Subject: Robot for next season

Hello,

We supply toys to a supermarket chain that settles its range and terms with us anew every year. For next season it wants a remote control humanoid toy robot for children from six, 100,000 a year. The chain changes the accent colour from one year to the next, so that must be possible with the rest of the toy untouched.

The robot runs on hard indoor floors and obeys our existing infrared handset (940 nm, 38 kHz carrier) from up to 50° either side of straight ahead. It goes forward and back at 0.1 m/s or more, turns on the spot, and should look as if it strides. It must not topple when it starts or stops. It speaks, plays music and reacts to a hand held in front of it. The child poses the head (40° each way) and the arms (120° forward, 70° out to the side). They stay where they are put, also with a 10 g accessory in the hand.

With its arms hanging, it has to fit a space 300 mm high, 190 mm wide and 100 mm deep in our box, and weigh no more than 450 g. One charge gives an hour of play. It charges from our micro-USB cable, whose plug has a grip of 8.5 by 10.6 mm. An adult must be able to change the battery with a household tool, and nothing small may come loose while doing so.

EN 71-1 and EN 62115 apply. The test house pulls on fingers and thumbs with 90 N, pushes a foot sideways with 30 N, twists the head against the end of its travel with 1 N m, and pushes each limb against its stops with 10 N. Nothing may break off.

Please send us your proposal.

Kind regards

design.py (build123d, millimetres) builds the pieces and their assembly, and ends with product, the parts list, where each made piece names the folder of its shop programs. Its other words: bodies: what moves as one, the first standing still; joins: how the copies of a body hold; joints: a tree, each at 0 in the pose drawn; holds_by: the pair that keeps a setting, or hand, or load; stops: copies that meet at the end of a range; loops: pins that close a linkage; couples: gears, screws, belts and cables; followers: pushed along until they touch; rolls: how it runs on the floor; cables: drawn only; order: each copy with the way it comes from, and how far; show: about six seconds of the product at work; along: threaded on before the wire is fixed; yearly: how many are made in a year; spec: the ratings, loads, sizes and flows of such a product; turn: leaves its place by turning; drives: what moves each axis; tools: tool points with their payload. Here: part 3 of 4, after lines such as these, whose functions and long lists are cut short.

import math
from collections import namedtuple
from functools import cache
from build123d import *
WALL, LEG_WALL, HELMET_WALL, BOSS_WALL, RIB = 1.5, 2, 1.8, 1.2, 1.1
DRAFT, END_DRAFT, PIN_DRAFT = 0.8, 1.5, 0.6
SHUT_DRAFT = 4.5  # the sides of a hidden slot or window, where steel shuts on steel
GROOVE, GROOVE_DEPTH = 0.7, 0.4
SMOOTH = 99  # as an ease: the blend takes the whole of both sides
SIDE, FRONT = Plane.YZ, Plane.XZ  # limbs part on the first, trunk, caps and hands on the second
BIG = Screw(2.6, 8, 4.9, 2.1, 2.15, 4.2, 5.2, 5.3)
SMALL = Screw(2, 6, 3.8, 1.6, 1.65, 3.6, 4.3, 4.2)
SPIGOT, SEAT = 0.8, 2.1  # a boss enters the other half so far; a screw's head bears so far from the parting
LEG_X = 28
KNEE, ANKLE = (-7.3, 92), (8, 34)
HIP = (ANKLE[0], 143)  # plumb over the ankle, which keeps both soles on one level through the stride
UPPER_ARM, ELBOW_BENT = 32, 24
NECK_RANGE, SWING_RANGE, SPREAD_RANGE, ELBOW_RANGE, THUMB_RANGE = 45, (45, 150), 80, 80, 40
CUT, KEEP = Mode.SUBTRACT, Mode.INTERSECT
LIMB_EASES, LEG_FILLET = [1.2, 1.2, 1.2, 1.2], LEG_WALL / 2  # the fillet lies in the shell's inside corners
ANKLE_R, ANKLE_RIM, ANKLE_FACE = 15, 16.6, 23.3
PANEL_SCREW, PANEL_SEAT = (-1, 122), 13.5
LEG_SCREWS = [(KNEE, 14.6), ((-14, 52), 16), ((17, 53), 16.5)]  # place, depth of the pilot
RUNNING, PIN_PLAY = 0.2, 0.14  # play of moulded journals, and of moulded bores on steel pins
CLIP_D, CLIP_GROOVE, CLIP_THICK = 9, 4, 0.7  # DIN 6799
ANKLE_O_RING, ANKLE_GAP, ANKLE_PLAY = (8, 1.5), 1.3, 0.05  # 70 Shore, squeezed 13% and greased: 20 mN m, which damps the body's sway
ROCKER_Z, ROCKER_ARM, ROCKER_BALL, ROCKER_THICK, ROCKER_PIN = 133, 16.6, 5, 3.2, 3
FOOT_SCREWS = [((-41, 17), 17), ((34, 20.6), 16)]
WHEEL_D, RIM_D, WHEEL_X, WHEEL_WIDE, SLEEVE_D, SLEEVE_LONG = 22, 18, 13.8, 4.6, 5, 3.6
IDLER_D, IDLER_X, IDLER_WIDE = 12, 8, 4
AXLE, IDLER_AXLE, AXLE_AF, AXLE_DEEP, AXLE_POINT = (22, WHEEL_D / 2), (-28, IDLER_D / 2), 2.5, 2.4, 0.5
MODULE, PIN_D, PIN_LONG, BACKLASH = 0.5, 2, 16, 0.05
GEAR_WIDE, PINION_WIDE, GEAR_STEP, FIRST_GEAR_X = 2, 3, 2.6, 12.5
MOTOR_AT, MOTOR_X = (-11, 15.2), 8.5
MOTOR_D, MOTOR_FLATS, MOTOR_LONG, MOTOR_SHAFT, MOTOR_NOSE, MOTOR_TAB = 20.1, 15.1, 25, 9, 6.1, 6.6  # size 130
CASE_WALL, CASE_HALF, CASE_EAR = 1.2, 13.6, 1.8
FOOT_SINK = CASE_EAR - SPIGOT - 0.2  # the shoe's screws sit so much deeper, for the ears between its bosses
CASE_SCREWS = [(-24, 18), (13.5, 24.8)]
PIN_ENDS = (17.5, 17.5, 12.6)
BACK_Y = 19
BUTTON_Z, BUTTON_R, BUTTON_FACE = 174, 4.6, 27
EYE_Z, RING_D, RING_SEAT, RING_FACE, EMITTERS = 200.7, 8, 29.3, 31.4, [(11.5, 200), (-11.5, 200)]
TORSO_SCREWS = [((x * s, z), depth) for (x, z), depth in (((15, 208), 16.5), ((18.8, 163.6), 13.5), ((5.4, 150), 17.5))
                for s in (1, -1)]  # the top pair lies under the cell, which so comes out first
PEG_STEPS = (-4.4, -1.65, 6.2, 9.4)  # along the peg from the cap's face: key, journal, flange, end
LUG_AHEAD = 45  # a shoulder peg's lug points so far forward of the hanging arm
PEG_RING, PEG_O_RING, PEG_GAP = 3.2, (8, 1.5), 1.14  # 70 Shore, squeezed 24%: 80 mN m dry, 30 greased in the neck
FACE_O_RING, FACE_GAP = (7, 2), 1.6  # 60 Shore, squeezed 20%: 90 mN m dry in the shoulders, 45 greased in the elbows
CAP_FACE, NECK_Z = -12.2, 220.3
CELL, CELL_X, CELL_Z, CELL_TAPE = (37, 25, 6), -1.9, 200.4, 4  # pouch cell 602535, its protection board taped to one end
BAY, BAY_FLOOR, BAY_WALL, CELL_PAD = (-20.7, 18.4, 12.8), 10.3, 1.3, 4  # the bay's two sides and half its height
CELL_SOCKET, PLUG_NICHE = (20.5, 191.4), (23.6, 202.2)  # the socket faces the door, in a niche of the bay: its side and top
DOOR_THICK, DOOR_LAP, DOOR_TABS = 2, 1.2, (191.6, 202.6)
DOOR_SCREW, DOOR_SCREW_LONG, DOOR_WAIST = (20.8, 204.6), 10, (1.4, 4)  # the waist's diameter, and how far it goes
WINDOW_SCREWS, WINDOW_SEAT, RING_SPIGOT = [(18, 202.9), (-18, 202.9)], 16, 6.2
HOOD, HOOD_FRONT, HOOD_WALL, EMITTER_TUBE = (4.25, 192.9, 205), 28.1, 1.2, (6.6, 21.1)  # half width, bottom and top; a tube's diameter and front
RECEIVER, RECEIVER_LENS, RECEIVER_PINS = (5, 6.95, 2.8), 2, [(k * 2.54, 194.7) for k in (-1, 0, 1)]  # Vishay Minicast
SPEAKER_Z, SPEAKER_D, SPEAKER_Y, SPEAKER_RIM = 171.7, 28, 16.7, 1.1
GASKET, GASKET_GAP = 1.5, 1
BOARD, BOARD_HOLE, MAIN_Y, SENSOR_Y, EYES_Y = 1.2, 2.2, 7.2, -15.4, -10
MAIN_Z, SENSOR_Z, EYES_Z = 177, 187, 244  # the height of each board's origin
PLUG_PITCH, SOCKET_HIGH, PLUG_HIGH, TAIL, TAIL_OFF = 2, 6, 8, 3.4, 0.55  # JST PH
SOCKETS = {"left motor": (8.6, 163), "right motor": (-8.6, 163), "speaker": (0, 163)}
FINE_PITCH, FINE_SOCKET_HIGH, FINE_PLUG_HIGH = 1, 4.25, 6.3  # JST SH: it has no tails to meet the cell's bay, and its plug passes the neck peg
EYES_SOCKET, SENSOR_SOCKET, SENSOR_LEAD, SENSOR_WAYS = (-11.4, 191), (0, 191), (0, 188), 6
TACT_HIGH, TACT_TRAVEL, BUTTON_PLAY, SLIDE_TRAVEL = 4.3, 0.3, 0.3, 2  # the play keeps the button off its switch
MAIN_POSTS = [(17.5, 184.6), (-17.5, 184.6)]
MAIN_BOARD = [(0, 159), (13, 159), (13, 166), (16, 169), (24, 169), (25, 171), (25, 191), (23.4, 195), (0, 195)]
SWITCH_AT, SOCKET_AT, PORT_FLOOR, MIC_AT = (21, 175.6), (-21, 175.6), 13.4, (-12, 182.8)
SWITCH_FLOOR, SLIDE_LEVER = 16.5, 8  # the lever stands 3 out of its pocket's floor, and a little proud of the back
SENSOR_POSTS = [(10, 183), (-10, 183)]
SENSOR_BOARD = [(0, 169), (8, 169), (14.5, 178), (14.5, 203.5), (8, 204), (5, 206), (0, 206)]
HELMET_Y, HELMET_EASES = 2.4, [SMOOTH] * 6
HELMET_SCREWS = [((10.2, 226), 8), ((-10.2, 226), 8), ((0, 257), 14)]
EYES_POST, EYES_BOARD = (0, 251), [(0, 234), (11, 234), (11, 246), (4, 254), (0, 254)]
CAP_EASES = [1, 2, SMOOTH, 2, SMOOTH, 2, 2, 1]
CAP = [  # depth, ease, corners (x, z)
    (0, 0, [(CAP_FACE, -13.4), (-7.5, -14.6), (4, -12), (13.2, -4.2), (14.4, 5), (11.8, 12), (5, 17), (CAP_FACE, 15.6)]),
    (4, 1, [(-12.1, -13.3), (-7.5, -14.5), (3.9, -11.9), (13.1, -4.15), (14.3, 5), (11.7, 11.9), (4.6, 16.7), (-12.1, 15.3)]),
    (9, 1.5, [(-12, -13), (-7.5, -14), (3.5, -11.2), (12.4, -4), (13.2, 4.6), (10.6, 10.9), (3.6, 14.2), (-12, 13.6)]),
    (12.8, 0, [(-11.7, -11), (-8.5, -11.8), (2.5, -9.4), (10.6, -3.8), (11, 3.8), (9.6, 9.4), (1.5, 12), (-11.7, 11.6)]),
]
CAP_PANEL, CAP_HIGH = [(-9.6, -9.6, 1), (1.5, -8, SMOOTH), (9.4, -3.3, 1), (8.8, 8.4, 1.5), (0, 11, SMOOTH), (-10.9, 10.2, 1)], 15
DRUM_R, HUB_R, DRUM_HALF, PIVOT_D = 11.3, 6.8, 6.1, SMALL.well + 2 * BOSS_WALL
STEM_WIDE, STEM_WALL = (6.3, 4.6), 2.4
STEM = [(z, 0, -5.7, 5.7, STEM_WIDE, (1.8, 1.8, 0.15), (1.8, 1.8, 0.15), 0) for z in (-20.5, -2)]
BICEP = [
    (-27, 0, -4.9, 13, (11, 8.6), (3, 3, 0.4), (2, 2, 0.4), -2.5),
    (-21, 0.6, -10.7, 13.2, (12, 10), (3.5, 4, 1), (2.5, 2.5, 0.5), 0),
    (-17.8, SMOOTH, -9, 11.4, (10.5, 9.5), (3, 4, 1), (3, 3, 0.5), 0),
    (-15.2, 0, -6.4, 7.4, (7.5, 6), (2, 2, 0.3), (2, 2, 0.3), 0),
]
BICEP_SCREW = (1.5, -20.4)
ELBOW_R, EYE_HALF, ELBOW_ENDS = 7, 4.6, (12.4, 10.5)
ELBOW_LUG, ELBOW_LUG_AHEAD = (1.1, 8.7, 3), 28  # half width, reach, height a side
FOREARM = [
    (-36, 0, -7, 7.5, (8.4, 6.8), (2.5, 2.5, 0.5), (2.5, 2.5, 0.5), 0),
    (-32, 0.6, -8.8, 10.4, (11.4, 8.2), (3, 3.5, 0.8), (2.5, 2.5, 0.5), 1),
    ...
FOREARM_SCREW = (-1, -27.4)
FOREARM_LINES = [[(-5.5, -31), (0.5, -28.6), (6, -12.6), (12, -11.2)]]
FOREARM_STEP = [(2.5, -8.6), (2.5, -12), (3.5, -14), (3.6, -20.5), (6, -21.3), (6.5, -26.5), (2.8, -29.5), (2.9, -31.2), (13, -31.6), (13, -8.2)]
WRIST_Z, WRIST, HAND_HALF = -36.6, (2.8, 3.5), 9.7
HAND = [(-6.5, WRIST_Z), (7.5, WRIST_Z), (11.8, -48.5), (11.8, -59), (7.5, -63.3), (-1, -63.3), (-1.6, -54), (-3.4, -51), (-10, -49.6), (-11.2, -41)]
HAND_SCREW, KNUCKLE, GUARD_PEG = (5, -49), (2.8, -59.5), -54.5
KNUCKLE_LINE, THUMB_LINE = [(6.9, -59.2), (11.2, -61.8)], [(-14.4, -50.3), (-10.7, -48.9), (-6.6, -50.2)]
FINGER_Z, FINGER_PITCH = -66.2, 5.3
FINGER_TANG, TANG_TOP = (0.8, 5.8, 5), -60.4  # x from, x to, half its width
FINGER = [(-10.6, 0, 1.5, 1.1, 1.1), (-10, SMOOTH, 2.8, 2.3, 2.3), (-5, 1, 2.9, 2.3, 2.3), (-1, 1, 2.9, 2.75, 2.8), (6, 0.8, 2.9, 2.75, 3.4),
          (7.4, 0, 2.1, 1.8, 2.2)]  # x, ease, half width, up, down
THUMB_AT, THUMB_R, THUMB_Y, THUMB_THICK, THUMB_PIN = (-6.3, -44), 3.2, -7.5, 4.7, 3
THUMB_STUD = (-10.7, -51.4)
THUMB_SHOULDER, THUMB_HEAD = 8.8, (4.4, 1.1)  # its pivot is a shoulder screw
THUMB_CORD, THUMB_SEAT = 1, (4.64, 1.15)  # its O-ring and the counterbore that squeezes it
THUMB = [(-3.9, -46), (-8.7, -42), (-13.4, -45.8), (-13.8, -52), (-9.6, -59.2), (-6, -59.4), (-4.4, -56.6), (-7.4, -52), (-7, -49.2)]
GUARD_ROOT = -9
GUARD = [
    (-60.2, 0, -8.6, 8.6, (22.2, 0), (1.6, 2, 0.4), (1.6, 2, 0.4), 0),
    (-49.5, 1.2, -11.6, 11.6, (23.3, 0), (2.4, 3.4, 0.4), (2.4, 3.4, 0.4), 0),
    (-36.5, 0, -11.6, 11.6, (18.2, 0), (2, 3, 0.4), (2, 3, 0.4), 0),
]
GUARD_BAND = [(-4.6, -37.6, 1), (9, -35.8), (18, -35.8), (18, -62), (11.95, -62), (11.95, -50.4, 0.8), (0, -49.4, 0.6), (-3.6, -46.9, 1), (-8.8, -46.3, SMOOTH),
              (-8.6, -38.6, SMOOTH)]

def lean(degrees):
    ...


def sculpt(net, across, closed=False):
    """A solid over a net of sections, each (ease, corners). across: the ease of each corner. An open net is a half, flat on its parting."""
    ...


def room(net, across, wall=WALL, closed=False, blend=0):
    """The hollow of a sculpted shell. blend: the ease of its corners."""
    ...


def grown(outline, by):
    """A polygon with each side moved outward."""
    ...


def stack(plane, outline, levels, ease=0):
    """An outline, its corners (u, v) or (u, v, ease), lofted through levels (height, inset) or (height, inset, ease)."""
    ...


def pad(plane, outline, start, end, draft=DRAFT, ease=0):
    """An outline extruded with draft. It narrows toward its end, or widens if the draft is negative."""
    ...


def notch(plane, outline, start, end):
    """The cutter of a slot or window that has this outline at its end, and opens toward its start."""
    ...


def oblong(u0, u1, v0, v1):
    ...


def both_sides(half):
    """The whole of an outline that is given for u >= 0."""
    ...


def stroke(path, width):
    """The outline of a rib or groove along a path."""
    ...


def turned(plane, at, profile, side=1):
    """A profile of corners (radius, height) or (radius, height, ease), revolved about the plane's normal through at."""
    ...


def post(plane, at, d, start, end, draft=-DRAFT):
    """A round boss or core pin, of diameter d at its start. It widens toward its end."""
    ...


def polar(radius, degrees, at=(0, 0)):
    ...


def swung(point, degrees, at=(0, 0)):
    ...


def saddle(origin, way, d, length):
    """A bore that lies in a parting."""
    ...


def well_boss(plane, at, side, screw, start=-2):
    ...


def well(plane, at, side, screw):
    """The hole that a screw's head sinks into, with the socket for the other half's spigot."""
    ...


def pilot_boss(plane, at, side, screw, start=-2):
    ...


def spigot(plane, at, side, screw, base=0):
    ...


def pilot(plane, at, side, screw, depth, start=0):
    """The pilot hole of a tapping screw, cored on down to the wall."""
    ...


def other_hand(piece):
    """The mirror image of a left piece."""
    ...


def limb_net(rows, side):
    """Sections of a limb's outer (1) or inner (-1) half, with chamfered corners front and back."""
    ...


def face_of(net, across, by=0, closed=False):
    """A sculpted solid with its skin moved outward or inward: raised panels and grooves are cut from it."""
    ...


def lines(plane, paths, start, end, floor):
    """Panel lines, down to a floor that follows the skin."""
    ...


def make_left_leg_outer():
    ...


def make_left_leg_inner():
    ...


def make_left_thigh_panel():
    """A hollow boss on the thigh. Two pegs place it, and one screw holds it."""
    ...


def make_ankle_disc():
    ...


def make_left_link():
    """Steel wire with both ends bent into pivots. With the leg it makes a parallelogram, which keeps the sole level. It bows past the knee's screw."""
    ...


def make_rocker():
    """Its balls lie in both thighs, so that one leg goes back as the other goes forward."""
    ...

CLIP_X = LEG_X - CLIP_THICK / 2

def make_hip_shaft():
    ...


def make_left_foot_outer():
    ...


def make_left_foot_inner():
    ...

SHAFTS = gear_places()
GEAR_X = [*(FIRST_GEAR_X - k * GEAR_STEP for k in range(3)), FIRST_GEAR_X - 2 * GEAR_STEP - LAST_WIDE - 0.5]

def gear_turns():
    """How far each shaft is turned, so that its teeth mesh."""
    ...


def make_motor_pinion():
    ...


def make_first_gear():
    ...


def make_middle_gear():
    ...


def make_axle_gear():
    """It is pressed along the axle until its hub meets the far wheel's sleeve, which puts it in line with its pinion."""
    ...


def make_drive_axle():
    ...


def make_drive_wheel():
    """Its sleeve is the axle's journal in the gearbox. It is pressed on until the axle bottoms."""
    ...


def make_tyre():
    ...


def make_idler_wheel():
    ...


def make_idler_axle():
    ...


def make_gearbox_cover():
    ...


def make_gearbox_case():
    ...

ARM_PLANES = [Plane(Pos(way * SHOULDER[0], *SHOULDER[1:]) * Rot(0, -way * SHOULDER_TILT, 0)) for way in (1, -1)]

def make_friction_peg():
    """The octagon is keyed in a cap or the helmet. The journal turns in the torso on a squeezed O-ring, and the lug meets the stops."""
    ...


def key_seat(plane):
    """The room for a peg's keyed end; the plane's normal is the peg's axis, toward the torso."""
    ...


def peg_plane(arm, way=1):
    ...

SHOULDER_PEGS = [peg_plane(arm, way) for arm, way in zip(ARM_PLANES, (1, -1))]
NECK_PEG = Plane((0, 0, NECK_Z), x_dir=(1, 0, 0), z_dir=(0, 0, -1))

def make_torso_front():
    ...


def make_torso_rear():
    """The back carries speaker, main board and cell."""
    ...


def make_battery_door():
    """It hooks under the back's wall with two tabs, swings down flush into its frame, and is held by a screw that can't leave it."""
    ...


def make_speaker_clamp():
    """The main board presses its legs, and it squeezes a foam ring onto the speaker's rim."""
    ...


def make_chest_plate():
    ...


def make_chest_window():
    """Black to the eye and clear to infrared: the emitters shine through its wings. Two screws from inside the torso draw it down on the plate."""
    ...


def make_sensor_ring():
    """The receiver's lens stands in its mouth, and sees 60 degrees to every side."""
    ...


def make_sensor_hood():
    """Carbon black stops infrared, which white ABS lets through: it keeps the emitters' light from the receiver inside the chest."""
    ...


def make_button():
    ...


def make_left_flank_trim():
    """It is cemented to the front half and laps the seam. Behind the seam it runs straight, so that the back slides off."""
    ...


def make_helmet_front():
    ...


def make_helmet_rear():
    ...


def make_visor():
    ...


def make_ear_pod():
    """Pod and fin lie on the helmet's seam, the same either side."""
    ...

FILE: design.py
# ---------------------------------------------------------------- arms

def cap_half(side):
    """The cap turns with its peg; the upper arm's drum turns on the post inside it, as far as the slot goes."""
    net = [(ease, [Vector(x, -side * depth, z) for x, z in corners]) for depth, ease, corners in CAP]
    inside = [(ease, [Vector(x, -side * depth, z) for x, z in grown(corners, -WALL)]) for depth,
              (_, ease, corners) in zip((-1, 3.8, 8.4, CAP[-1][0] - WALL), CAP)]
    stop = [swung((STEM_WIDE[0] + 0.03, z), SPREAD_RANGE) for z in (-6, -22)]
    slot = [(-STEM_WIDE[1] - 0.03, -22), (20, -22), stop[1], stop[0], (-STEM_WIDE[1] - 0.03, -6)]
    cheek = DRUM_HALF + (FACE_GAP - 0.05 if side > 0 else 0.05)
    with BuildPart() as hollow:
        add([sculpt(inside, CAP_EASES, closed=True), stack(FRONT, CAP_PANEL, [(side * 10, 2.1), (side * (CAP_HIGH - WALL), 2.4)])])
        add(pad(FRONT, oblong(CAP_FACE, CAP_FACE - PEG_STEPS[0] - 0.2, -7.4, 7.4), -2 * side, 20 * side, -0.6), mode=CUT)
        add(turned(FRONT, (0, 0), [(0, 0), (PIVOT_D / 2, 0), (PIVOT_D / 2 + 0.08, cheek), (5.3, cheek), (5.45, 20), (0, 20)], side), mode=CUT)
    with BuildPart() as cap:
        add(sculpt(net, CAP_EASES, closed=True))
        add(stack(FRONT, CAP_PANEL, [(side * 12, 0), (side * 13.4, 0.1, 0.3), (side * CAP_HIGH, 1.7)]))
        add(hollow.part, mode=CUT)
        add(stack(FRONT, slot, [(-side, -0.1), (side * 4.6, 0), (side * (DRUM_HALF + 0.3), 0.03)]) - post(FRONT, (0, 0), 16, -20, 20, 0), mode=CUT)
        add(key_seat(peg_plane(Plane.XY)), mode=CUT)
        if side > 0:
            add(spigot(FRONT, (0, 0), side, SMALL))
            add(pilot(FRONT, (0, 0), side, SMALL, CAP_HIGH - WALL), mode=CUT)
        else:
            add(well(FRONT, (0, 0), side, SMALL), mode=CUT)
    return cap.part


@cache
def make_left_cap_front():
    return cap_half(1)


@cache
def make_left_cap_rear():
    return cap_half(-1)


def barrel_line(at, start, end):
    """The score along the front of the elbow's knuckles."""
    return pad(SIDE, stroke([polar(r, 168, at) for r in (ELBOW_R - 0.45, ELBOW_R + 1)], 0.5), start, end, -0.6)


def elbow_lug(bent, at=(0, 0), play=0):
    """The lug on the upper arm's eye, as the forearm sees it. The ends of its pocket stop the elbow."""
    half, reach = ELBOW_LUG[0] + play, ELBOW_LUG[1] + 20 * play
    return [swung((at[0] + u, at[1] + v), bent - ELBOW_LUG_AHEAD, at) for u, v in ((-half, 1 - ELBOW_R), (-half, -reach), (half, -reach), (half, 1 - ELBOW_R))]

def upper_arm_half(side):
    """Drum, stem, biceps and the elbow's eye."""
    inner, elbow = side < 0, (0, -UPPER_ARM)
    stem, bicep, r = limb_net(STEM, side), limb_net(BICEP, side), HUB_R if side < 0 else DRUM_R
    drum = lambda by: post(FRONT, (0, 0), 2 * (r - by), -8, 8, 0) & pad(SIDE, grown(oblong(-DRUM_HALF, DRUM_HALF, -13, HUB_R + 0.1), -by), -side * bool(by), side * 12)
    web = [(-3.9, elbow[1] + 2), (5.6, elbow[1] + 2), (5.6, elbow[1] + 9), (-3.9, elbow[1] + 9)]
    with BuildPart() as hollow:
        add([drum(WALL), room(stem, LIMB_EASES, STEM_WALL), room(bicep, LIMB_EASES)])
        add(post(SIDE, elbow, 2 * ELBOW_R + 3.6, side * (EYE_HALF - WALL), side * 14, -8), mode=CUT)
        add([post(SIDE, elbow, 2 * (ELBOW_R - WALL), -side, side * (EYE_HALF - WALL), DRAFT), pad(SIDE, grown(web, -WALL), -side, side * (EYE_HALF - WALL))])
        add((well_boss if inner else pilot_boss)(SIDE, BICEP_SCREW, side, SMALL), mode=CUT)
        if inner:  # ties the boss to the stem
            add(pad(SIDE, oblong(-4.4, 4.4, BICEP_SCREW[1], BICEP[-1][0] + 0.6), 2, -14, -0.6), mode=CUT)
    with BuildPart() as arm:
        add([drum(0), sculpt(stem, LIMB_EASES), sculpt(bicep, LIMB_EASES)])
        add(turned(SIDE, elbow, [(0, EYE_HALF), (ELBOW_R + 0.4, EYE_HALF), (ELBOW_R + 0.6, 9), (ELBOW_R + 2.6, 13), (0, 13)], side), mode=CUT)
        add([turned(SIDE, elbow, [(0, 0), (ELBOW_R, 0), (ELBOW_R - 0.08, EYE_HALF - 0.3), (ELBOW_R - 0.35, EYE_HALF), (0, EYE_HALF)], side),
             pad(SIDE, web, 0, side * EYE_HALF)])
        add(pad(SIDE, elbow_lug(0, elbow), 0, side * ELBOW_LUG[2]))
        add(hollow.part, mode=CUT)
        add([saddle((0, -8, 0), (0, 1, 0), PIVOT_D + 0.3, 16), post(SIDE, elbow, PIVOT_D + 0.3, side * 2, side * 6, 0), barrel_line(elbow, -side, side * 5)],
            mode=CUT)
        if inner:
            add(well(SIDE, BICEP_SCREW, side, SMALL), mode=CUT)
        else:
            add(spigot(SIDE, BICEP_SCREW, side, SMALL))
            add(pilot(SIDE, BICEP_SCREW, side, SMALL, 7), mode=CUT)
    return arm.part


@cache
def make_left_upper_arm_outer():
    return upper_arm_half(1)


@cache
def make_left_upper_arm_inner():
    return upper_arm_half(-1)


def forearm_half(side):
    """Its knuckle closes on the upper arm's eye. The outer one presses an O-ring against it."""
    inner, net, end, cheek = side < 0, limb_net(FOREARM, side), ELBOW_ENDS[side < 0], EYE_HALF + (0.05 if side < 0 else 0.3)
    scallop = [(0, end - 2), (ELBOW_R, end - 2), (ELBOW_R + (7.5 if inner else 3.5), end + 2.6), (0, end + 2.6)]
    dish = [(4.9, end, 0.5), (4.3, end - 3), (0, end - 3)] if inner else [(4.9, end, 0.5), (4.4, end - 2.4, 0.6), (0, end - 2.4)]
    with BuildPart() as hollow:
        add(room(net, LIMB_EASES))
        add(post(SIDE, (0, 0), 2 * ELBOW_R + 7.4, -2 * side, side * 15), mode=CUT)
        add((well_boss if inner else pilot_boss)(SIDE, FOREARM_SCREW, side, SMALL), mode=CUT)
        if inner:
            add(turned(SIDE, (0, 0), [(r + 0.6 * bool(r), high - WALL) for r, high in scallop], side), mode=CUT)
    with BuildPart() as arm:
        add(sculpt(net, LIMB_EASES))
        if not inner:
            add(lines(SIDE, FOREARM_LINES, 8, 14, face_of(net, LIMB_EASES, -GROOVE_DEPTH)), mode=CUT)
            set_back = [(z, ease, front + GROOVE_DEPTH, back, (wide + 1, 0), (across, deep, slant * (wide + 1 - across) / (wide - across)), *rest)
                        for z, ease, front, back, (wide, _), (across, deep, slant), *rest in FOREARM]
            add(pad(FRONT, FOREARM_STEP, 5, 14, 0) - sculpt(limb_net(set_back, side), LIMB_EASES), mode=CUT)  # a zigzag step down the front
        add(turned(SIDE, (0, 0), scallop, side), mode=CUT)
        add(hollow.part, mode=CUT)
        add(post(SIDE, (0, 0), 2 * ELBOW_R + 0.9, -side, side * cheek, DRAFT), mode=CUT)
        pocket = [*elbow_lug(0, play=0.03)[:2], *(polar(9.3, a) for a in (-102, -80, -58)), *elbow_lug(ELBOW_RANGE, play=0.03)[2:]]
        add(pad(SIDE, pocket, -side, side * (ELBOW_LUG[2] + 0.3), PIN_DRAFT), mode=CUT)
        add(turned(SIDE, (0, 0), [(0, 0), (PIVOT_D / 2, 0), (PIVOT_D / 2 + 0.07, cheek), (ELBOW_R, cheek), (ELBOW_R - 0.15, end, 0.9), *dish], side))
        add(barrel_line((0, 0), side * (cheek - 0.5), side * 14), mode=CUT)
        add(pad(SIDE, oblong(-WRIST[1] - 0.09, WRIST[1] + 0.09, -38, -33), -side, side * (WRIST[0] + 0.06)), mode=CUT)
        if inner:
            add([well(SIDE, at, side, SMALL) for at in ((0, 0), FOREARM_SCREW)], mode=CUT)
        else:
            add([spigot(SIDE, at, side, SMALL) for at in ((0, 0), FOREARM_SCREW)])
            add([pilot(SIDE, at, side, SMALL, 8.6) for at in ((0, 0), FOREARM_SCREW)], mode=CUT)
            add(turned(SIDE, (0, 0), oblong(PIVOT_D / 2 + 0.08, 5.8, cheek - 0.2, EYE_HALF + FACE_GAP - 0.05)), mode=CUT)
    return arm.part


@cache
def make_left_forearm_outer():
    return forearm_half(1)


@cache
def make_left_forearm_inner():
    return forearm_half(-1)


def hand_half(side):
    """The wrist's flange is trapped in the forearm. The thumb's pin passes the front half, which has its two stops, and is screwed into the rear one."""
    floor = -THUMB_Y - THUMB_THICK / 2 - 0.1
    shut, wide = (THUMB[-1], THUMB[0]), [swung(p, -THUMB_RANGE, THUMB_AT) for p in THUMB[1:3]]
    onward = lambda a, b, t: (a[0] + (b[0] - a[0]) * t, a[1] + (b[1] - a[1]) * t)
    bay = [(shut[0][0] + 0.6, -52), onward(*shut, 0.14), shut[1], wide[0], wide[1], (-16, -50)]
    with BuildPart() as hollow:
        add(stack(FRONT, HAND, [(-side, WALL), (side * (HAND_HALF - 2.4), WALL + 0.15), (side * (HAND_HALF - WALL), WALL + 0.7)]))
        add([(pilot_boss if side > 0 else well_boss)(FRONT, HAND_SCREW, side, SMALL), post(FRONT, THUMB_AT, 2 * THUMB_R, -2 * side, 12 * side)], mode=CUT)
        add(pad(FRONT, oblong(-3, 13, -65, TANG_TOP - 0.2), -2 * side, 12 * side, -0.6), mode=CUT)  # the fingers' seat
        if side > 0:
            add(pad(FRONT, [(-1.6, -35), (-1.6, -53), (-14, -53), (-14, -35)], floor - 1.3, 12, -DRAFT), mode=CUT)
    with BuildPart() as hand:
        add(stack(FRONT, HAND, [(0, 0), (side * (HAND_HALF - 1.8), 0.13, 0.8), (side * HAND_HALF, 1.2)], 1.8))
        add(turned(FRONT, KNUCKLE, [(0, 7), (3.7, 7), (3.6, HAND_HALF + 0.9, 0.4), (2.8, HAND_HALF + 0.9), (2.2, HAND_HALF + 1.5, 0.6), (0, HAND_HALF + 1.5)],
                   side))
        floor_of_line = stack(FRONT, HAND, [(-2 * side, GROOVE_DEPTH), (side * (HAND_HALF - 2.1), GROOVE_DEPTH + 0.15), (side * (HAND_HALF - GROOVE_DEPTH), 1.6)], 1.6)
        add(lines(FRONT, [KNUCKLE_LINE], -side, side * 11, floor_of_line), mode=CUT)
        add(hollow.part, mode=CUT)
        stem = both_sides([(WRIST[0], WRIST_Z - 0.8), (WRIST[0], -34.3), (WRIST[0] + 1.7, -34.3), (WRIST[0] + 1.7, -32.8)])
        add(pad(FRONT, stem, 0, side * WRIST[1], 0.6))
        add([notch(FRONT, oblong(FINGER_TANG[0] - 0.05, FINGER_TANG[1] + 0.05, -65, TANG_TOP + 0.9), -side, side * (FINGER_TANG[2] + 0.05)),
             saddle((9, 0, GUARD_PEG), (1, 0, 0), 3, 4)], mode=CUT)
        if side > 0:
            add([pad(FRONT, grown(bay, 0.02), floor, 12, -0.6), post(FRONT, THUMB_AT, 2 * THUMB_R + 0.3, floor, 12)], mode=CUT)
            add(post(FRONT, THUMB_AT, THUMB_PIN + 0.04, 0, HAND_HALF, -PIN_DRAFT), mode=CUT)
            add(spigot(FRONT, HAND_SCREW, side, SMALL))
            add(pilot(FRONT, HAND_SCREW, side, SMALL, HAND_HALF - WALL), mode=CUT)
        else:
            add([well(FRONT, HAND_SCREW, side, SMALL), pilot(FRONT, THUMB_AT, side, SMALL, HAND_HALF - WALL)], mode=CUT)
    return hand.part


@cache
def make_left_hand_front():
    return hand_half(1)


@cache
def make_left_hand_rear():
    return hand_half(-1)


def make_fingers():
    """Four curled fingers in one, the same for both hands."""
    start, end, half = FINGER_TANG
    swell = half * lean(SHUT_DRAFT)  # the tang's flanks follow the socket's
    with BuildPart() as fingers:
        for k in (-1.5, -0.5, 0.5, 1.5):
            section = lambda w, up, down: [(w, 0), (w - 0.45, up), (0.45 - w, up), (-w, 0), (0.45 - w, -down), (w - 0.45, -down)]
            net = [(ease, [Vector(x, k * FINGER_PITCH + y, z) for y, z in section(*size)]) for x, ease, *size in FINGER]
            add(sculpt(net, [0, 0.8, 0.8, 0, 0.8, 0.8], closed=True))
        add(pad(Plane.XY, [(start, -half), (end, -half), (end + swell, 0), (end, half), (start, half), (start - swell, 0)], 1, TANG_TOP - FINGER_Z, 0.6))
        add(pad(Plane.XY, oblong(start + 1.3, end - 1.3, 1.3 - half, half - 1.3), -1, 7, -0.6), mode=CUT)
        add([pad(Plane.XY, oblong(start + 1.3, end - 1.3, way * (half + 1.2), way * (half + 3.6)), -1, 4, -0.6) for way in (1, -1)], mode=CUT)
    return fingers.part


def make_thumb():
    """An O-ring on its pin keeps it where it is set. The same seat on its other side takes the pin's head, so it serves either hand."""
    with BuildPart() as thumb:
        for way in (1, -1):
            add(stack(FRONT, THUMB, [(0, 0), (way * (THUMB_THICK / 2 - 0.7), 0.03, 0.3), (way * THUMB_THICK / 2, 0.7)], 0.8))
            add(post(FRONT, THUMB_AT, 2 * THUMB_R, 0, way * THUMB_THICK / 2, DRAFT))
            add(turned(FRONT, THUMB_STUD, [(0, 1), (1.7, 1), (1.6, THUMB_THICK / 2 + 0.1), (1, THUMB_THICK / 2 + 0.5), (0, THUMB_THICK / 2 + 0.5)], way))
        add([pad(FRONT, stroke(THUMB_LINE, 0.5), way * (THUMB_THICK / 2 - 0.3), way * 3, -5) for way in (1, -1)], mode=CUT)
        add([post(FRONT, THUMB_AT, THUMB_SEAT[0], way * (THUMB_THICK / 2 - THUMB_SEAT[1]), way * 3) for way in (1, -1)], mode=CUT)
        add(post(FRONT, THUMB_AT, THUMB_PIN + PIN_PLAY, -3, 3, 0), mode=CUT)
    return thumb.part


def make_hand_guard():
    """It is cemented over the back of either hand, and its band hides the thumb's pin."""
    back = lambda z: 11.88 if z < HAND[2][1] else 11.88 - (z - HAND[2][1]) * (HAND[2][0] - HAND[1][0]) / (HAND[1][1] - HAND[2][1])
    inside = [(z, 0, -10.1, 10.1, (back(z) - GUARD_ROOT + 1, 0), (0.9, 1.3, 0.3), (0.9, 1.3, 0.3), 0) for z in (-64, HAND[2][1] + 0.3, -34)]
    with BuildPart() as guard:
        add(Pos(GUARD_ROOT, 0, 0) * sculpt(limb_net(GUARD, 1), LIMB_EASES))
        add(Pos(GUARD_ROOT - 1, 0, 0) * sculpt(limb_net(inside, 1), [0] * 4), mode=CUT)
        add(pad(FRONT, GUARD_BAND, -13, 13, 0), mode=KEEP)
        add([turned(SIDE, (y, -45.6), [(0, 12.3), (0.7, 12.5, 0.4), (1.7, 14.6), (0, 14.6)]) for y in (-4.6, 0, 4.6)], mode=CUT)
        add(turned(SIDE, (0, GUARD_PEG), [(0, 12.6), (1.47, 12.6), (1.47, 10), (1.2, 9.6), (0, 9.6)]))
    return guard.part


# ---------------------------------------------------------------- the right side

def make_right_flank_trim():
    return other_hand(make_left_flank_trim())


def make_right_cap_front():
    return other_hand(make_left_cap_front())


def make_right_cap_rear():
    return other_hand(make_left_cap_rear())


def make_right_upper_arm_outer():
    return other_hand(make_left_upper_arm_outer())


def make_right_upper_arm_inner():
    return other_hand(make_left_upper_arm_inner())


def make_right_forearm_outer():
    return other_hand(make_left_forearm_outer())


def make_right_forearm_inner():
    return other_hand(make_left_forearm_inner())


def make_right_hand_front():
    return other_hand(make_left_hand_front())


def make_right_hand_rear():
    return other_hand(make_left_hand_rear())


def make_right_leg_outer():
    return other_hand(make_left_leg_outer())


def make_right_leg_inner():
    return other_hand(make_left_leg_inner())


def make_right_link():
    return other_hand(make_left_link())


def make_right_thigh_panel():
    return other_hand(make_left_thigh_panel())


def make_right_foot_outer():
    return other_hand(make_left_foot_outer())


def make_right_foot_inner():
    return other_hand(make_left_foot_inner())


# ---------------------------------------------------------------- circuit boards, bare

def board_corners(half, z):
    return [(x, v - z) for x, v in both_sides(half) if x]


def bare_board(half, holes, z, pins=()):
    with BuildPart() as board:
        with BuildSketch():
            Polygon(*board_corners(half, z), align=None)
            for places, d in ((holes, BOARD_HOLE), (pins, 0.8)):
                for x, v in places:
                    with Locations((x, v - z)):
                        Circle(d / 2, mode=CUT)
        extrude(amount=BOARD)
    return board.part


def make_main_board():
    tails = [(x + way * PLUG_PITCH / 2, z + TAIL_OFF) for x, z in SOCKETS.values() for way in (1, -1)]
    return bare_board(MAIN_BOARD, MAIN_POSTS, MAIN_Z, [*tails, *((CELL_SOCKET[0] - TAIL_OFF, CELL_SOCKET[1] + way * PLUG_PITCH / 2) for way in (1, -1))])


def make_sensor_board():
    return bare_board(SENSOR_BOARD, SENSOR_POSTS, SENSOR_Z, RECEIVER_PINS)


def make_eye_board():
    return bare_board(EYES_BOARD, [EYES_POST], EYES_Z)


# ---------------------------------------------------------------- bought parts

UP, DOWN = (Align.CENTER, Align.CENTER, Align.MIN), (Align.CENTER, Align.CENTER, Align.MAX)


def make_screw(size):
    d, r, high = size.d, size.head / 2, size.head_high
    with BuildPart() as screw:
        add(turned(Plane.XY, (0, 0), [(0, -size.length), (0.1 * d, -size.length), (d / 2, 0.8 * d - size.length), (d / 2, 0), (r, 0), (r, 0.55 * high),
                                      (0.68 * r, high), (0, high)]))
        with Locations((0, 0, high)):
            Box(d, 0.22 * d, high, mode=CUT)
            Box(0.22 * d, d, high, mode=CUT)
    return screw.part


def make_door_screw():
    """Its thread is driven through the door's small hole once, and the waist then turns freely in it."""
    d, length, waist = SMALL.d, DOOR_SCREW_LONG, DOOR_WAIST[0] / 2
    with BuildPart() as screw:
        add(turned(Plane.XY, (0, 0), [(0, -length), (0.1 * d, -length), (d / 2, 0.8 * d - length), (d / 2, -DOOR_WAIST[1]), (waist, -DOOR_WAIST[1]), (waist, waist - d),
                                      (d, 0), (0, 0)]))
        Box(d, 0.22 * d, 0.8 * d, mode=CUT)
        Box(0.22 * d, d, 0.8 * d, mode=CUT)
    return screw.part


def make_thumb_pin():
    """Its shoulder seats on the hand's rear half, so that the head keeps the thumb on without clamping it."""
    d, length, r, head, top = SMALL.d, SMALL.length, THUMB_PIN / 2, THUMB_HEAD[0] / 2, THUMB_SHOULDER + THUMB_HEAD[1]
    with BuildPart() as screw:
        add(turned(Plane.XY, (0, 0), [(0, -length), (0.1 * d, -length), (d / 2, 0.8 * d - length), (d / 2, 0), (r - 0.15, 0), (r, 0.3), (r, THUMB_SHOULDER),
                                      (head, THUMB_SHOULDER), (head, top, 0.3), (0, top)]))
        with Locations((0, 0, top)):
            Box(d, 0.22 * d, d, mode=CUT)
            Box(0.22 * d, d, d, mode=CUT)
    return screw.part


def make_gear_pin():
    with BuildPart() as pin:
        Cylinder(PIN_D / 2, PIN_LONG, align=UP)
        chamfer(pin.edges().filter_by(GeomType.CIRCLE), 0.1 * PIN_D)
    return pin.part


def make_clip():
    gap = 0.42 * CLIP_GROOVE
    with BuildPart() as clip:
        with BuildSketch():
            Circle(CLIP_D / 2)
            Circle(CLIP_GROOVE / 2, mode=CUT)
            Polygon((0, -gap), (1.6, -gap), (CLIP_D / 2, -gap - 0.6), (CLIP_D / 2, gap + 0.6), (1.6, gap), (0, gap), align=None, mode=CUT)
        extrude(amount=CLIP_THICK)
    return clip.part


def make_receiver():
    """About its lens, on the board's face. Its leads are bent back to the board."""
    wide, high, thick = RECEIVER
    front = HOOD_FRONT + SENSOR_Y - 0.1
    with BuildPart() as receiver:
        with Locations((0, 2.75 - high / 2, front)):
            Box(wide, high, thick, align=DOWN)
        add(turned(Plane.XY, (0, 0), [(0, front), (RECEIVER_LENS, front), (RECEIVER_LENS, front + RECEIVER_LENS, SMOOTH), (0, front + RECEIVER_LENS)]))
        for x, z in RECEIVER_PINS:
            add(Pos(x, z - EYE_Z, 0) * pad(SIDE, stroke([(0, -BOARD - 1), (0, front - thick / 2), (2.5, front - thick / 2)], 0.3), -0.25, 0.25, 0))
    return receiver.part


def make_o_ring(bore, cord):
    with BuildPart() as ring:
        Torus((bore + cord) / 2, cord / 2)
    return ring.part


def make_motor():
    with BuildPart() as motor:
        for less, top, long in ((0, 0, MOTOR_LONG - 5), (0.4, 5 - MOTOR_LONG, 5)):  # steel can, plastic end cap
            with BuildSketch(Plane.XY.offset(top)):
                Circle((MOTOR_D - less) / 2)
                Rectangle(MOTOR_FLATS - less, MOTOR_D, mode=KEEP)
            extrude(amount=-long)
        fillet(motor.faces().sort_by(Axis.Z)[-1].edges(), 0.6)
        Cylinder(MOTOR_NOSE / 2, 1.6, align=UP)
        Cylinder(PIN_D / 2 + 0.02, 5.2, mode=CUT)
        with Locations((0, 0, -MOTOR_LONG)):
            Cylinder(MOTOR_NOSE / 2, 1.5, align=DOWN)
            with Locations((0, MOTOR_TAB), (0, -MOTOR_TAB)):
                Box(2, 0.4, 3, align=DOWN)
    return motor.part


def make_motor_shaft():
    with BuildPart() as shaft:
        with Locations((0, 0, MOTOR_SHAFT)):
            Cylinder(PIN_D / 2, MOTOR_SHAFT + 2.5, align=DOWN)
        chamfer(shaft.edges().group_by(Axis.Z)[-1], 0.2)
    return shaft.part


def make_cell():
    long, wide, thick = CELL
    with BuildPart() as cell:
        with Locations((-CELL_TAPE / 2, 0, 0)):
            Box(long - CELL_TAPE, wide, thick, align=UP)
        fillet(cell.edges().filter_by(Axis.X), 1.8)
        with Locations(((long - CELL_TAPE) / 2, 0, 1.8)):
            Box(CELL_TAPE, wide - 4, thick - 2.4, align=UP)
    return cell.part


def make_cell_pad():
    with BuildPart() as foam:
        Box(20, 12, CELL_PAD, align=UP)
    return foam.part


def make_speaker():
    r = SPEAKER_D / 2
    with BuildPart() as speaker:
        add(turned(Plane.XY, (0, 0), [(0, -5), (6.75, -5, 0.4), (6.75, -3.1), (11, -3.1), (11.7, -SPEAKER_RIM), (r, -SPEAKER_RIM), (r, 0), (r - 2, 0),
                                      (r - 2, -0.5), (4.8, -1.8), (2.4, -0.7, SMOOTH), (0, -0.7)]))
        with Locations((0, -8.9, -3.1)):
            Box(5, 3.4, 0.7, align=DOWN)  # terminals
    return speaker.part


def make_speaker_gasket():
    with BuildPart() as foam:
        Cylinder(SPEAKER_D / 2, GASKET, align=UP)
        Hole(SPEAKER_D / 2 - 2)
    return foam.part


def make_slide_switch():
    with BuildPart() as switch:
        Box(8.6, 4.4, 4.5, align=UP)
        with Locations((0, 0, 4.5)):
            Box(2 + SLIDE_TRAVEL, 1.7, 2, mode=CUT)
    return switch.part


def make_slide_lever():
    with BuildPart() as lever:
        with Locations((SLIDE_TRAVEL / 2, 0, 3.55)):
            Box(2, 1.5, SLIDE_LEVER + 0.95, align=UP)
    return lever.part


def make_tact_switch():
    with BuildPart() as switch:
        Box(6, 6, 3.4, align=UP)
        with Locations((0, 0, TACT_HIGH - 2 - TACT_TRAVEL)):
            Cylinder(1.8, 2, align=UP, mode=CUT)
    return switch.part


def make_tact_plunger():
    with BuildPart() as plunger:
        with Locations((0, 0, TACT_HIGH)):
            Cylinder(1.75, 2, align=DOWN)
    return plunger.part


def make_socket(ways):
    with BuildPart() as socket:
        Box(ways * PLUG_PITCH + 1.9, 4.5, SOCKET_HIGH, align=UP)
        with Locations((0, 0, 1.5)):
            Box(ways * PLUG_PITCH + 0.9, 3.5, SOCKET_HIGH, align=UP, mode=CUT)
            with Locations((0, 2, 0)):
                Box(1.2, 1, SOCKET_HIGH, align=UP, mode=CUT)  # keyway
        with Locations((0, TAIL_OFF)), GridLocations(PLUG_PITCH, 0, ways, 1):
            Box(0.5, 0.5, TAIL, align=DOWN)
    return socket.part


def make_plug(ways):
    with BuildPart() as plug:
        with Locations((0, 0, 1.5)):
            Box(ways * PLUG_PITCH + 0.92, 3.52, PLUG_HIGH - 1.5, align=UP)
            with Locations((0, 1.9, 0)):
                Box(1, 0.6, 4.5, align=UP)  # key
        with Locations((0, 0, PLUG_HIGH)):
            Box(ways * PLUG_PITCH + 1.8, 4.4, 1, align=DOWN)
    return plug.part


def make_fine_socket(ways):
    with BuildPart() as socket:
        Box(ways * FINE_PITCH + 2, 2.9, FINE_SOCKET_HIGH, align=UP)
        with Locations((0, 0.2, 1.3)):  # off centre, which keys it
            Box(ways * FINE_PITCH + 0.9, 1.8, FINE_SOCKET_HIGH, align=UP, mode=CUT)
    return socket.part


def make_fine_plug(ways):
    with BuildPart() as plug:
        with Locations((0, 0.2, 1.3)):
            Box(ways * FINE_PITCH + 0.92, 1.82, FINE_PLUG_HIGH - 1.3, align=UP)
        with Locations((0, 0, FINE_PLUG_HIGH)):
            Box(ways * FINE_PITCH + 1, 2.8, 2, align=DOWN)
    return plug.part


# ---------------------------------------------------------------- places

def on(plane, at, height, side=1, turn=0):
    """The place at a height over a point of a plane, its z along the plane's normal or against it."""
    return plane.location * Pos(*at, height) * Rot(0 if side > 0 else 180, 0, turn)


def sunk(plane, at, side):
    """A screw's place at the bottom of its well."""
    return on(plane, at, side * SEAT, side)


SIDES = (1, -1)  # left, right
LEGS = [Pos(way * LEG_X, 0, 0) for way in SIDES]
ARMS = [plane.location for plane in ARM_PLANES]
FOREARMS = [arm * Pos(0, 0, -UPPER_ARM) * Rot(-ELBOW_BENT, 0, 0) for arm in ARMS]
ABOUT = [Rot(0, 0, 0), Rot(0, 0, 180)]  # turns a piece that serves both sides
PEGS = [NECK_PEG.location, *(peg.location * Rot(0, 0, way * LUG_AHEAD) for peg, way in zip(SHOULDER_PEGS, SIDES))]
TURNS = gear_turns()


if __name__ == "__main__":
    screw, small_screw, peg = make_screw(BIG), make_screw(SMALL), make_friction_peg()
    ear, fingers, thumb, guard, disc = make_ear_pod(), make_fingers(), make_thumb(), make_hand_guard(), make_ankle_disc()
    cover, case, motor, motor_shaft = make_gearbox_cover(), make_gearbox_case(), make_motor(), make_motor_shaft()
    pinion, first_gear, middle_gear, axle_gear, axle = make_motor_pinion(), make_first_gear(), make_middle_gear(), make_axle_gear(), make_drive_axle()
    wheel, tyre, idler, idler_axle = make_drive_wheel(), make_tyre(), make_idler_wheel(), make_idler_axle()
    gear_pin, thumb_pin, clip, socket, plug = make_gear_pin(), make_thumb_pin(), make_clip(), make_socket(2), make_plug(2)
    peg_ring, face_ring, thumb_ring = make_o_ring(*PEG_O_RING), make_o_ring(*FACE_O_RING), make_o_ring(THUMB_PIN, THUMB_CORD)
    ankle_ring = make_o_ring(*ANKLE_O_RING)
    wheels = [leg * on(SIDE, AXLE, way * WHEEL_X, way, way * TURNS[4]) for leg in LEGS for way in SIDES]
    screws = [
        *(sunk(FRONT, at, -1) for at, _ in TORSO_SCREWS),
        *(leg * sunk(SIDE.offset(-way * sink), at, -way) for leg, way in zip(LEGS, SIDES)
          for at, sink in ((ANKLE, 0), *((at, 0) for at, _ in LEG_SCREWS), *((at, FOOT_SINK) for at, _ in FOOT_SCREWS))),
    ]
    small_screws = [
        *(sunk(FRONT.offset(-HELMET_Y), at, -1) for at, _ in HELMET_SCREWS), on(FRONT, EYES_POST, -EYES_Y - BOARD, -1),
        *(on(FRONT, at, -SENSOR_Y - BOARD, -1) for at in SENSOR_POSTS), *(on(FRONT, at, BOARD - MAIN_Y) for at in MAIN_POSTS),
        *(leg * sunk(SIDE, at, -1) for leg in LEGS for at in CASE_SCREWS),
        *(place for arm, forearm, way in zip(ARMS, FOREARMS, SIDES) for place in (
            arm * sunk(FRONT, (0, 0), -1), arm * sunk(SIDE, BICEP_SCREW, -way), forearm * sunk(SIDE, (0, 0), -way),
            forearm * sunk(SIDE, FOREARM_SCREW, -way), forearm * sunk(FRONT, (way * HAND_SCREW[0], HAND_SCREW[1]), -1))),
        *(leg * on(SIDE, PANEL_SCREW, way * (PANEL_SEAT + BOSS_WALL), way) for leg, way in zip(LEGS, SIDES)),
        *(on(FRONT, at, WINDOW_SEAT, -1) for at in WINDOW_SCREWS),
    ]
    face_rings = [
        *(arm * on(FRONT, (0, 0), DRUM_HALF + (FACE_GAP - 0.05) / 2) for arm in ARMS),
        *(forearm * on(SIDE, (0, 0), way * (EYE_HALF + (FACE_GAP - 0.05) / 2)) for forearm, way in zip(FOREARMS, SIDES)),
    ]
    sockets = [*(on(FRONT, at, BOARD - MAIN_Y) for at in SOCKETS.values()), on(FRONT, CELL_SOCKET, -MAIN_Y, -1, 90)]
    assembly = Compound(children=[
        Location() * make_torso_front(),  # Torso front-1
        Location() * make_torso_rear(),  # Torso rear-1
        Location() * make_chest_plate(),  # Chest plate-1
        Location() * make_chest_window(),  # Chest window-1
        on(FRONT, (0, EYE_Z), RING_SEAT) * make_sensor_ring(),  # Sensor ring-1
        Location() * make_button(),  # Button-1
        Location() * make_left_flank_trim(),  # Left flank trim-1
        Location() * make_right_flank_trim(),  # Right flank trim-1
        Location() * make_battery_door(),  # Battery door-1
        on(FRONT, DOOR_SCREW, 0.1 - BACK_Y - DOOR_THICK, -1) * make_door_screw(),  # Door screw-1
        on(FRONT, (CELL_X, CELL_Z), -BACK_Y) * make_cell_pad(),  # Cell pad-1
        on(FRONT, (CELL_X, CELL_Z), -BAY_FLOOR, -1) * make_cell(),  # Cell-1
        on(FRONT, (0, SPEAKER_Z), -SPEAKER_Y, -1, 180) * make_speaker(),  # Speaker-1
        on(FRONT, (0, SPEAKER_Z), SPEAKER_RIM - SPEAKER_Y) * make_speaker_gasket(),  # Speaker gasket-1

        on(FRONT, (0, SPEAKER_Z), SPEAKER_RIM + GASKET_GAP - SPEAKER_Y) * make_speaker_clamp(),  # Speaker clamp-1
        on(FRONT, (0, MAIN_Z), -MAIN_Y) * make_main_board(),  # Main board-1
        on(FRONT, SWITCH_AT, -MAIN_Y, -1, -90) * make_slide_switch(),  # Slide switch-1
        on(FRONT, SWITCH_AT, -MAIN_Y, -1, -90) * make_slide_lever(),  # Slide lever-1
        *[place * socket for place in sockets],  # Socket
        *[place * plug for place in sockets],  # Plug
        on(FRONT, EYES_SOCKET, BOARD - MAIN_Y) * make_fine_socket(2),  # Eye socket-1
        on(FRONT, EYES_SOCKET, BOARD - MAIN_Y) * make_fine_plug(2),  # Eye plug-1
        on(FRONT, SENSOR_SOCKET, BOARD - MAIN_Y) * make_fine_socket(SENSOR_WAYS),  # Sensor socket-1
        on(FRONT, SENSOR_SOCKET, BOARD - MAIN_Y) * make_fine_plug(SENSOR_WAYS),  # Sensor plug-1
        on(FRONT, (0, SENSOR_Z), -SENSOR_Y - BOARD) * make_sensor_board(),  # Sensor board-1
        on(FRONT, (0, EYE_Z), -SENSOR_Y) * make_receiver(),  # Receiver-1
        Location() * make_sensor_hood(),  # Sensor hood-1
        on(FRONT, (0, BUTTON_Z), -SENSOR_Y) * make_tact_switch(),  # Tact switch-1
        on(FRONT, (0, BUTTON_Z), -SENSOR_Y) * make_tact_plunger(),  # Tact plunger-1
        *[place * peg for place in PEGS],  # Friction peg
        *[place * Pos(0, 0, PEG_RING) * peg_ring for place in PEGS],  # Peg ring
        *[place * face_ring for place in face_rings],  # Face ring
        Location() * make_helmet_front(),  # Helmet front-1
        Location() * make_helmet_rear(),  # Helmet rear-1
        Location() * make_visor(),  # Visor-1
        *[Pos(0, HELMET_Y, 0) * about * ear for about in ABOUT],  # Ear pod
        on(FRONT, (0, EYES_Z), -EYES_Y - BOARD) * make_eye_board(),  # Eye board-1
        ARMS[0] * make_left_cap_front(),  # Left cap front-1
        ARMS[0] * make_left_cap_rear(),  # Left cap rear-1
        ARMS[1] * make_right_cap_front(),  # Right cap front-1
        ARMS[1] * make_right_cap_rear(),  # Right cap rear-1
        ARMS[0] * make_left_upper_arm_outer(),  # Left upper arm outer-1
        ARMS[0] * make_left_upper_arm_inner(),  # Left upper arm inner-1
        ARMS[1] * make_right_upper_arm_outer(),  # Right upper arm outer-1
        ARMS[1] * make_right_upper_arm_inner(),  # Right upper arm inner-1
        FOREARMS[0] * make_left_forearm_outer(),  # Left forearm outer-1
        FOREARMS[0] * make_left_forearm_inner(),  # Left forearm inner-1
        FOREARMS[1] * make_right_forearm_outer(),  # Right forearm outer-1
        FOREARMS[1] * make_right_forearm_inner(),  # Right forearm inner-1
        FOREARMS[0] * make_left_hand_front(),  # Left hand front-1
        FOREARMS[0] * make_left_hand_rear(),  # Left hand rear-1
        FOREARMS[1] * make_right_hand_front(),  # Right hand front-1
        FOREARMS[1] * make_right_hand_rear(),  # Right hand rear-1
        *[forearm * Pos(0, 0, FINGER_Z) * about * fingers for forearm, about in zip(FOREARMS, ABOUT)],  # Fingers
        *[forearm * Pos(0, THUMB_Y, 0) * about * thumb for forearm, about in zip(FOREARMS, ABOUT)],  # Thumb
        *[forearm * on(FRONT, (way * THUMB_AT[0], THUMB_AT[1]), 0) * thumb_pin for forearm, way in zip(FOREARMS, SIDES)],  # Thumb pin
        *[forearm * on(FRONT, (way * THUMB_AT[0], THUMB_AT[1]), -THUMB_Y - (THUMB_THICK - THUMB_CORD) / 2) * thumb_ring for forearm, way in zip(FOREARMS, SIDES)],  # Thumb ring
        *[forearm * about * guard for forearm, about in zip(FOREARMS, ABOUT)],  # Hand guard
        on(SIDE, HIP, 0) * make_hip_shaft(),  # Hip shaft-1
        *[on(SIDE, HIP, way * CLIP_X, way, 180) * clip for way in SIDES],  # Hip clip
        Pos(0, HIP[0], ROCKER_Z) * make_rocker(),  # Rocker-1
        LEGS[0] * make_left_link(),  # Left link-1
        LEGS[1] * make_right_link(),  # Right link-1
        LEGS[0] * make_left_leg_outer(),  # Left leg outer-1
        LEGS[0] * make_left_leg_inner(),  # Left leg inner-1
        LEGS[1] * make_right_leg_outer(),  # Right leg outer-1
        LEGS[1] * make_right_leg_inner(),  # Right leg inner-1
        LEGS[0] * make_left_thigh_panel(),  # Left thigh panel-1
        LEGS[1] * make_right_thigh_panel(),  # Right thigh panel-1
        *[leg * on(SIDE, ANKLE, way * ANKLE_FACE, way) * disc for leg, way in zip(LEGS, SIDES)],  # Ankle disc
        *[leg * on(SIDE, ANKLE, way * (CASE_HALF + (ANKLE_GAP - ANKLE_PLAY) / 2)) * ankle_ring for leg, way in zip(LEGS, SIDES)],  # Ankle ring
        LEGS[0] * make_left_foot_outer(),  # Left foot outer-1
        LEGS[0] * make_left_foot_inner(),  # Left foot inner-1
        LEGS[1] * make_right_foot_outer(),  # Right foot outer-1
        LEGS[1] * make_right_foot_inner(),  # Right foot inner-1
        *[leg * cover for leg in LEGS],  # Gearbox cover
        *[leg * case for leg in LEGS],  # Gearbox case
        *[leg * on(SIDE, MOTOR_AT, MOTOR_X) * motor for leg in LEGS],  # Motor
        *[leg * on(SIDE, MOTOR_AT, MOTOR_X) * motor_shaft for leg in LEGS],  # Motor shaft
        *[leg * on(SIDE, MOTOR_AT, FIRST_GEAR_X - 1.6, 1, TURNS[0]) * pinion for leg in LEGS],  # Motor pinion
        *[leg * on(SIDE, SHAFTS[1], GEAR_X[0], 1, TURNS[1]) * first_gear for leg in LEGS],  # First gear
        *[leg * on(SIDE, SHAFTS[k], GEAR_X[k - 1], 1, TURNS[k]) * middle_gear for leg in LEGS for k in (2, 3)],  # Middle gear
        *[leg * on(SIDE, AXLE, GEAR_X[3], 1, TURNS[4]) * axle_gear for leg in LEGS],  # Axle gear
        *[leg * on(SIDE, at, end - PIN_LONG) * gear_pin for leg in LEGS for at, end in zip(SHAFTS[1:], PIN_ENDS)],  # Gear pin
        *[leg * on(SIDE, AXLE, 0, 1, TURNS[4]) * axle for leg in LEGS],  # Drive axle
        *[place * wheel for place in wheels],  # Drive wheel
        *[place * tyre for place in wheels],  # Tyre
        *[leg * on(SIDE, IDLER_AXLE, 0) * idler_axle for leg in LEGS],  # Idler axle
        *[leg * on(SIDE, IDLER_AXLE, way * IDLER_X, way) * idler for leg in LEGS for way in SIDES],  # Idler wheel
        *[place * screw for place in screws],  # Screw
        *[place * small_screw for place in small_screws],  # Small screw
    ])


# ---------------------------------------------------------------- the product

WHITE, RED, BLACK, NATURAL = "#f4f4f2 plastic", "#c8181e plastic", "#0c0c0e plastic", "#e9e4d4 plastic"
POM, HANDS = "acetal (POM)", ("left", "right")
MADE = [
    ("ABS", WHITE, ["Torso front", "Torso rear", "Battery door", "Sensor ring", "Helmet front", "Helmet rear", "Fingers", "Thumb", "Ankle disc",
                    *(f"{hand} {piece}" for hand in ("Left", "Right")
                      for piece in ("upper arm outer", "upper arm inner", "forearm outer", "forearm inner", "hand front",
                                                                                    "hand rear", "leg outer", "leg inner", "foot outer", "foot inner"))]),
    ("ABS", RED, ["Button", "Hand guard", *(f"{hand} {piece}" for hand in ("Left", "Right")
                                            for piece in ("flank trim", "cap front", "cap rear", "thigh panel"))]),
    ("ABS", "#a4a7ab paint", ["Chest plate"]),
    ("ABS", BLACK, ["Ear pod", "Sensor hood"]),
    ("PC", BLACK, ["Visor", "Chest window"]),
    ("ABS", NATURAL, ["Gearbox cover", "Gearbox case", "Speaker clamp"]),
    (POM, WHITE, ["Friction peg", "Rocker", "Drive wheel", "Idler wheel", "Motor pinion", "Middle gear"]),
    ("PA6", NATURAL, ["First gear", "Axle gear"]),
    ("TPE", "black rubber", ["Tyre"]),
    ("cold-heading steel C10C", "zinc steel", ["Idler axle"]),
    ("bolt steel 23MnB4", "zinc steel", ["Hip shaft"]),
    ("mild steel S235", "zinc steel", ["Drive axle", "Left link", "Right link"]),
    ("FR4", "green", ["Main board", "Sensor board", "Eye board"]),
]
MOTOR_NAME = "small brushed DC motor 130, 6 V, 12500 rpm, knurled shaft, with 100 nF across its tabs"
SWITCH_NAME, TACT_NAME = "slide switch SPDT 8.6 x 4.4, 8 mm lever, 12 V 0.1 A", "tact switch 6 x 6 x 4.3, 12 V 50 mA"
BOUGHT = {
    "Screw": {"bought": "TAPPING 2.6x8"},
    "Small screw": {"bought": "TAPPING 2x6"},
    "Door screw": {"bought": "captive countersunk tapping screw 2 x 10, waisted, cross recess", "finish": "zinc steel", "material": "steel", "grams": 0.19,
                   "threads": [{"male": True, "d": SMALL.d, "pitch": -0.9, "from": [0, 0, -DOOR_WAIST[1]], "to": [0, 0, -DOOR_SCREW_LONG]}]},
    "Gear pin": {"bought": "ISO2338 2x16"},
    "Thumb pin": {"bought": "shoulder tapping screw 2 x 6, shoulder 3 x 8.8, cross recess", "finish": "zinc steel", "material": "steel", "grams": 0.72,
                  "threads": [{"male": True, "d": SMALL.d, "pitch": -0.9, "from": [0, 0, 0], "to": [0, 0, -SMALL.length]}]},
    "Hip clip": {"bought": "DIN6799 4", "flexible": True},
    "Ankle ring": {"bought": "ORING 8x1.5", "material": "rubber NBR"},
    "Peg ring": {"bought": "ORING 8x1.5", "material": "rubber NBR"},
    "Face ring": {"bought": "ORING 7x2", "material": "rubber NBR"},
    "Thumb ring": {"bought": "ORING 3x1", "material": "rubber NBR"},
    "Motor": {"bought": MOTOR_NAME, "finish": "zinc steel", "material": "steel", "grams": 16.6},
    "Motor shaft": {"bought": MOTOR_NAME, "finish": "steel", "material": "steel", "grams": 0.3},
    "Cell": {"bought": "lithium pouch cell 602535, 3.7 V, 0.5 Ah, with protection board and its thermistor", "finish": "aluminium", "grams": 10},
    "Cell pad": {"bought": "adhesive foam pad 20 x 12 x 4", "finish": "black rubber", "material": "foam", "grams": 0.05},
    "Speaker": {"bought": "loudspeaker 28 x 5, 8 ohm, 0.5 W", "finish": "zinc steel", "grams": 5.5},
    "Speaker gasket": {"bought": "foam ring 28 x 24 x 1.5", "finish": "black rubber", "material": "foam", "grams": 0.02},
    "Slide switch": {"bought": SWITCH_NAME, "finish": "zinc steel", "grams": 0.35},
    "Slide lever": {"bought": SWITCH_NAME, "finish": BLACK, "grams": 0.03},
    "Tact switch": {"bought": TACT_NAME, "finish": BLACK, "grams": 0.2},
    "Tact plunger": {"bought": TACT_NAME, "finish": BLACK, "grams": 0.03},
    "Socket": {"bought": "JST PH socket B2B-PH-K, 2 ways, 2 A", "finish": NATURAL, "material": "PA6", "grams": 0.12},
    "Plug": {"bought": "JST PH plug PHR-2, 2 ways, 2 A", "finish": WHITE, "material": "PA6", "grams": 0.12},
    "Eye socket": {"bought": "JST SH socket BM02B-SRSS-TB, 2 ways, 1 A", "finish": NATURAL, "material": "PA6", "grams": 0.06},
    "Eye plug": {"bought": "JST SH plug SHR-02V-S, 2 ways, 1 A", "finish": WHITE, "material": "PA6", "grams": 0.04},
    "Sensor socket": {"bought": "JST SH socket BM06B-SRSS-TB, 6 ways, 1 A", "finish": NATURAL, "material": "PA6", "grams": 0.13},
    "Sensor plug": {"bought": "JST SH plug SHR-06V-S, 6 ways, 1 A", "finish": WHITE, "material": "PA6", "grams": 0.1},
    "Receiver": {"bought": "infrared receiver TSOP38238, 38 kHz, 2.5 to 5.5 V", "finish": BLACK, "grams": 0.3},
}
X, Y, Z = [1, 0, 0], [0, 1, 0], [0, 0, 1]


def point(place, *local):
    return [round(v, 4) for v in (place * Pos(*local)).position]


def heading(place, *local):
    return [round(v, 6) for v in (place * Pos(*local)).position - place.position]


def copies(name, *numbers):
    return [f"{name}-{n}" for n in numbers]


def put(what, way=None, travel=40):
    step = {"put": [what] if isinstance(what, str) else what}
    return {**step, "from": way, "travel": travel} if way else step


def hinge(name, base, moves, at, axis, limits=None, **more):
    return {"name": name, "type": "hinge", "on": base, "moves": moves, "at": at, "axis": axis, **({"range": limits} if limits else {}), **more}


def stops_of(joint, limits, *pairs):
    return [{"joint": joint, "at": at, "between": pair} for at, pair in zip(limits, (pairs[0], pairs[-1]))]
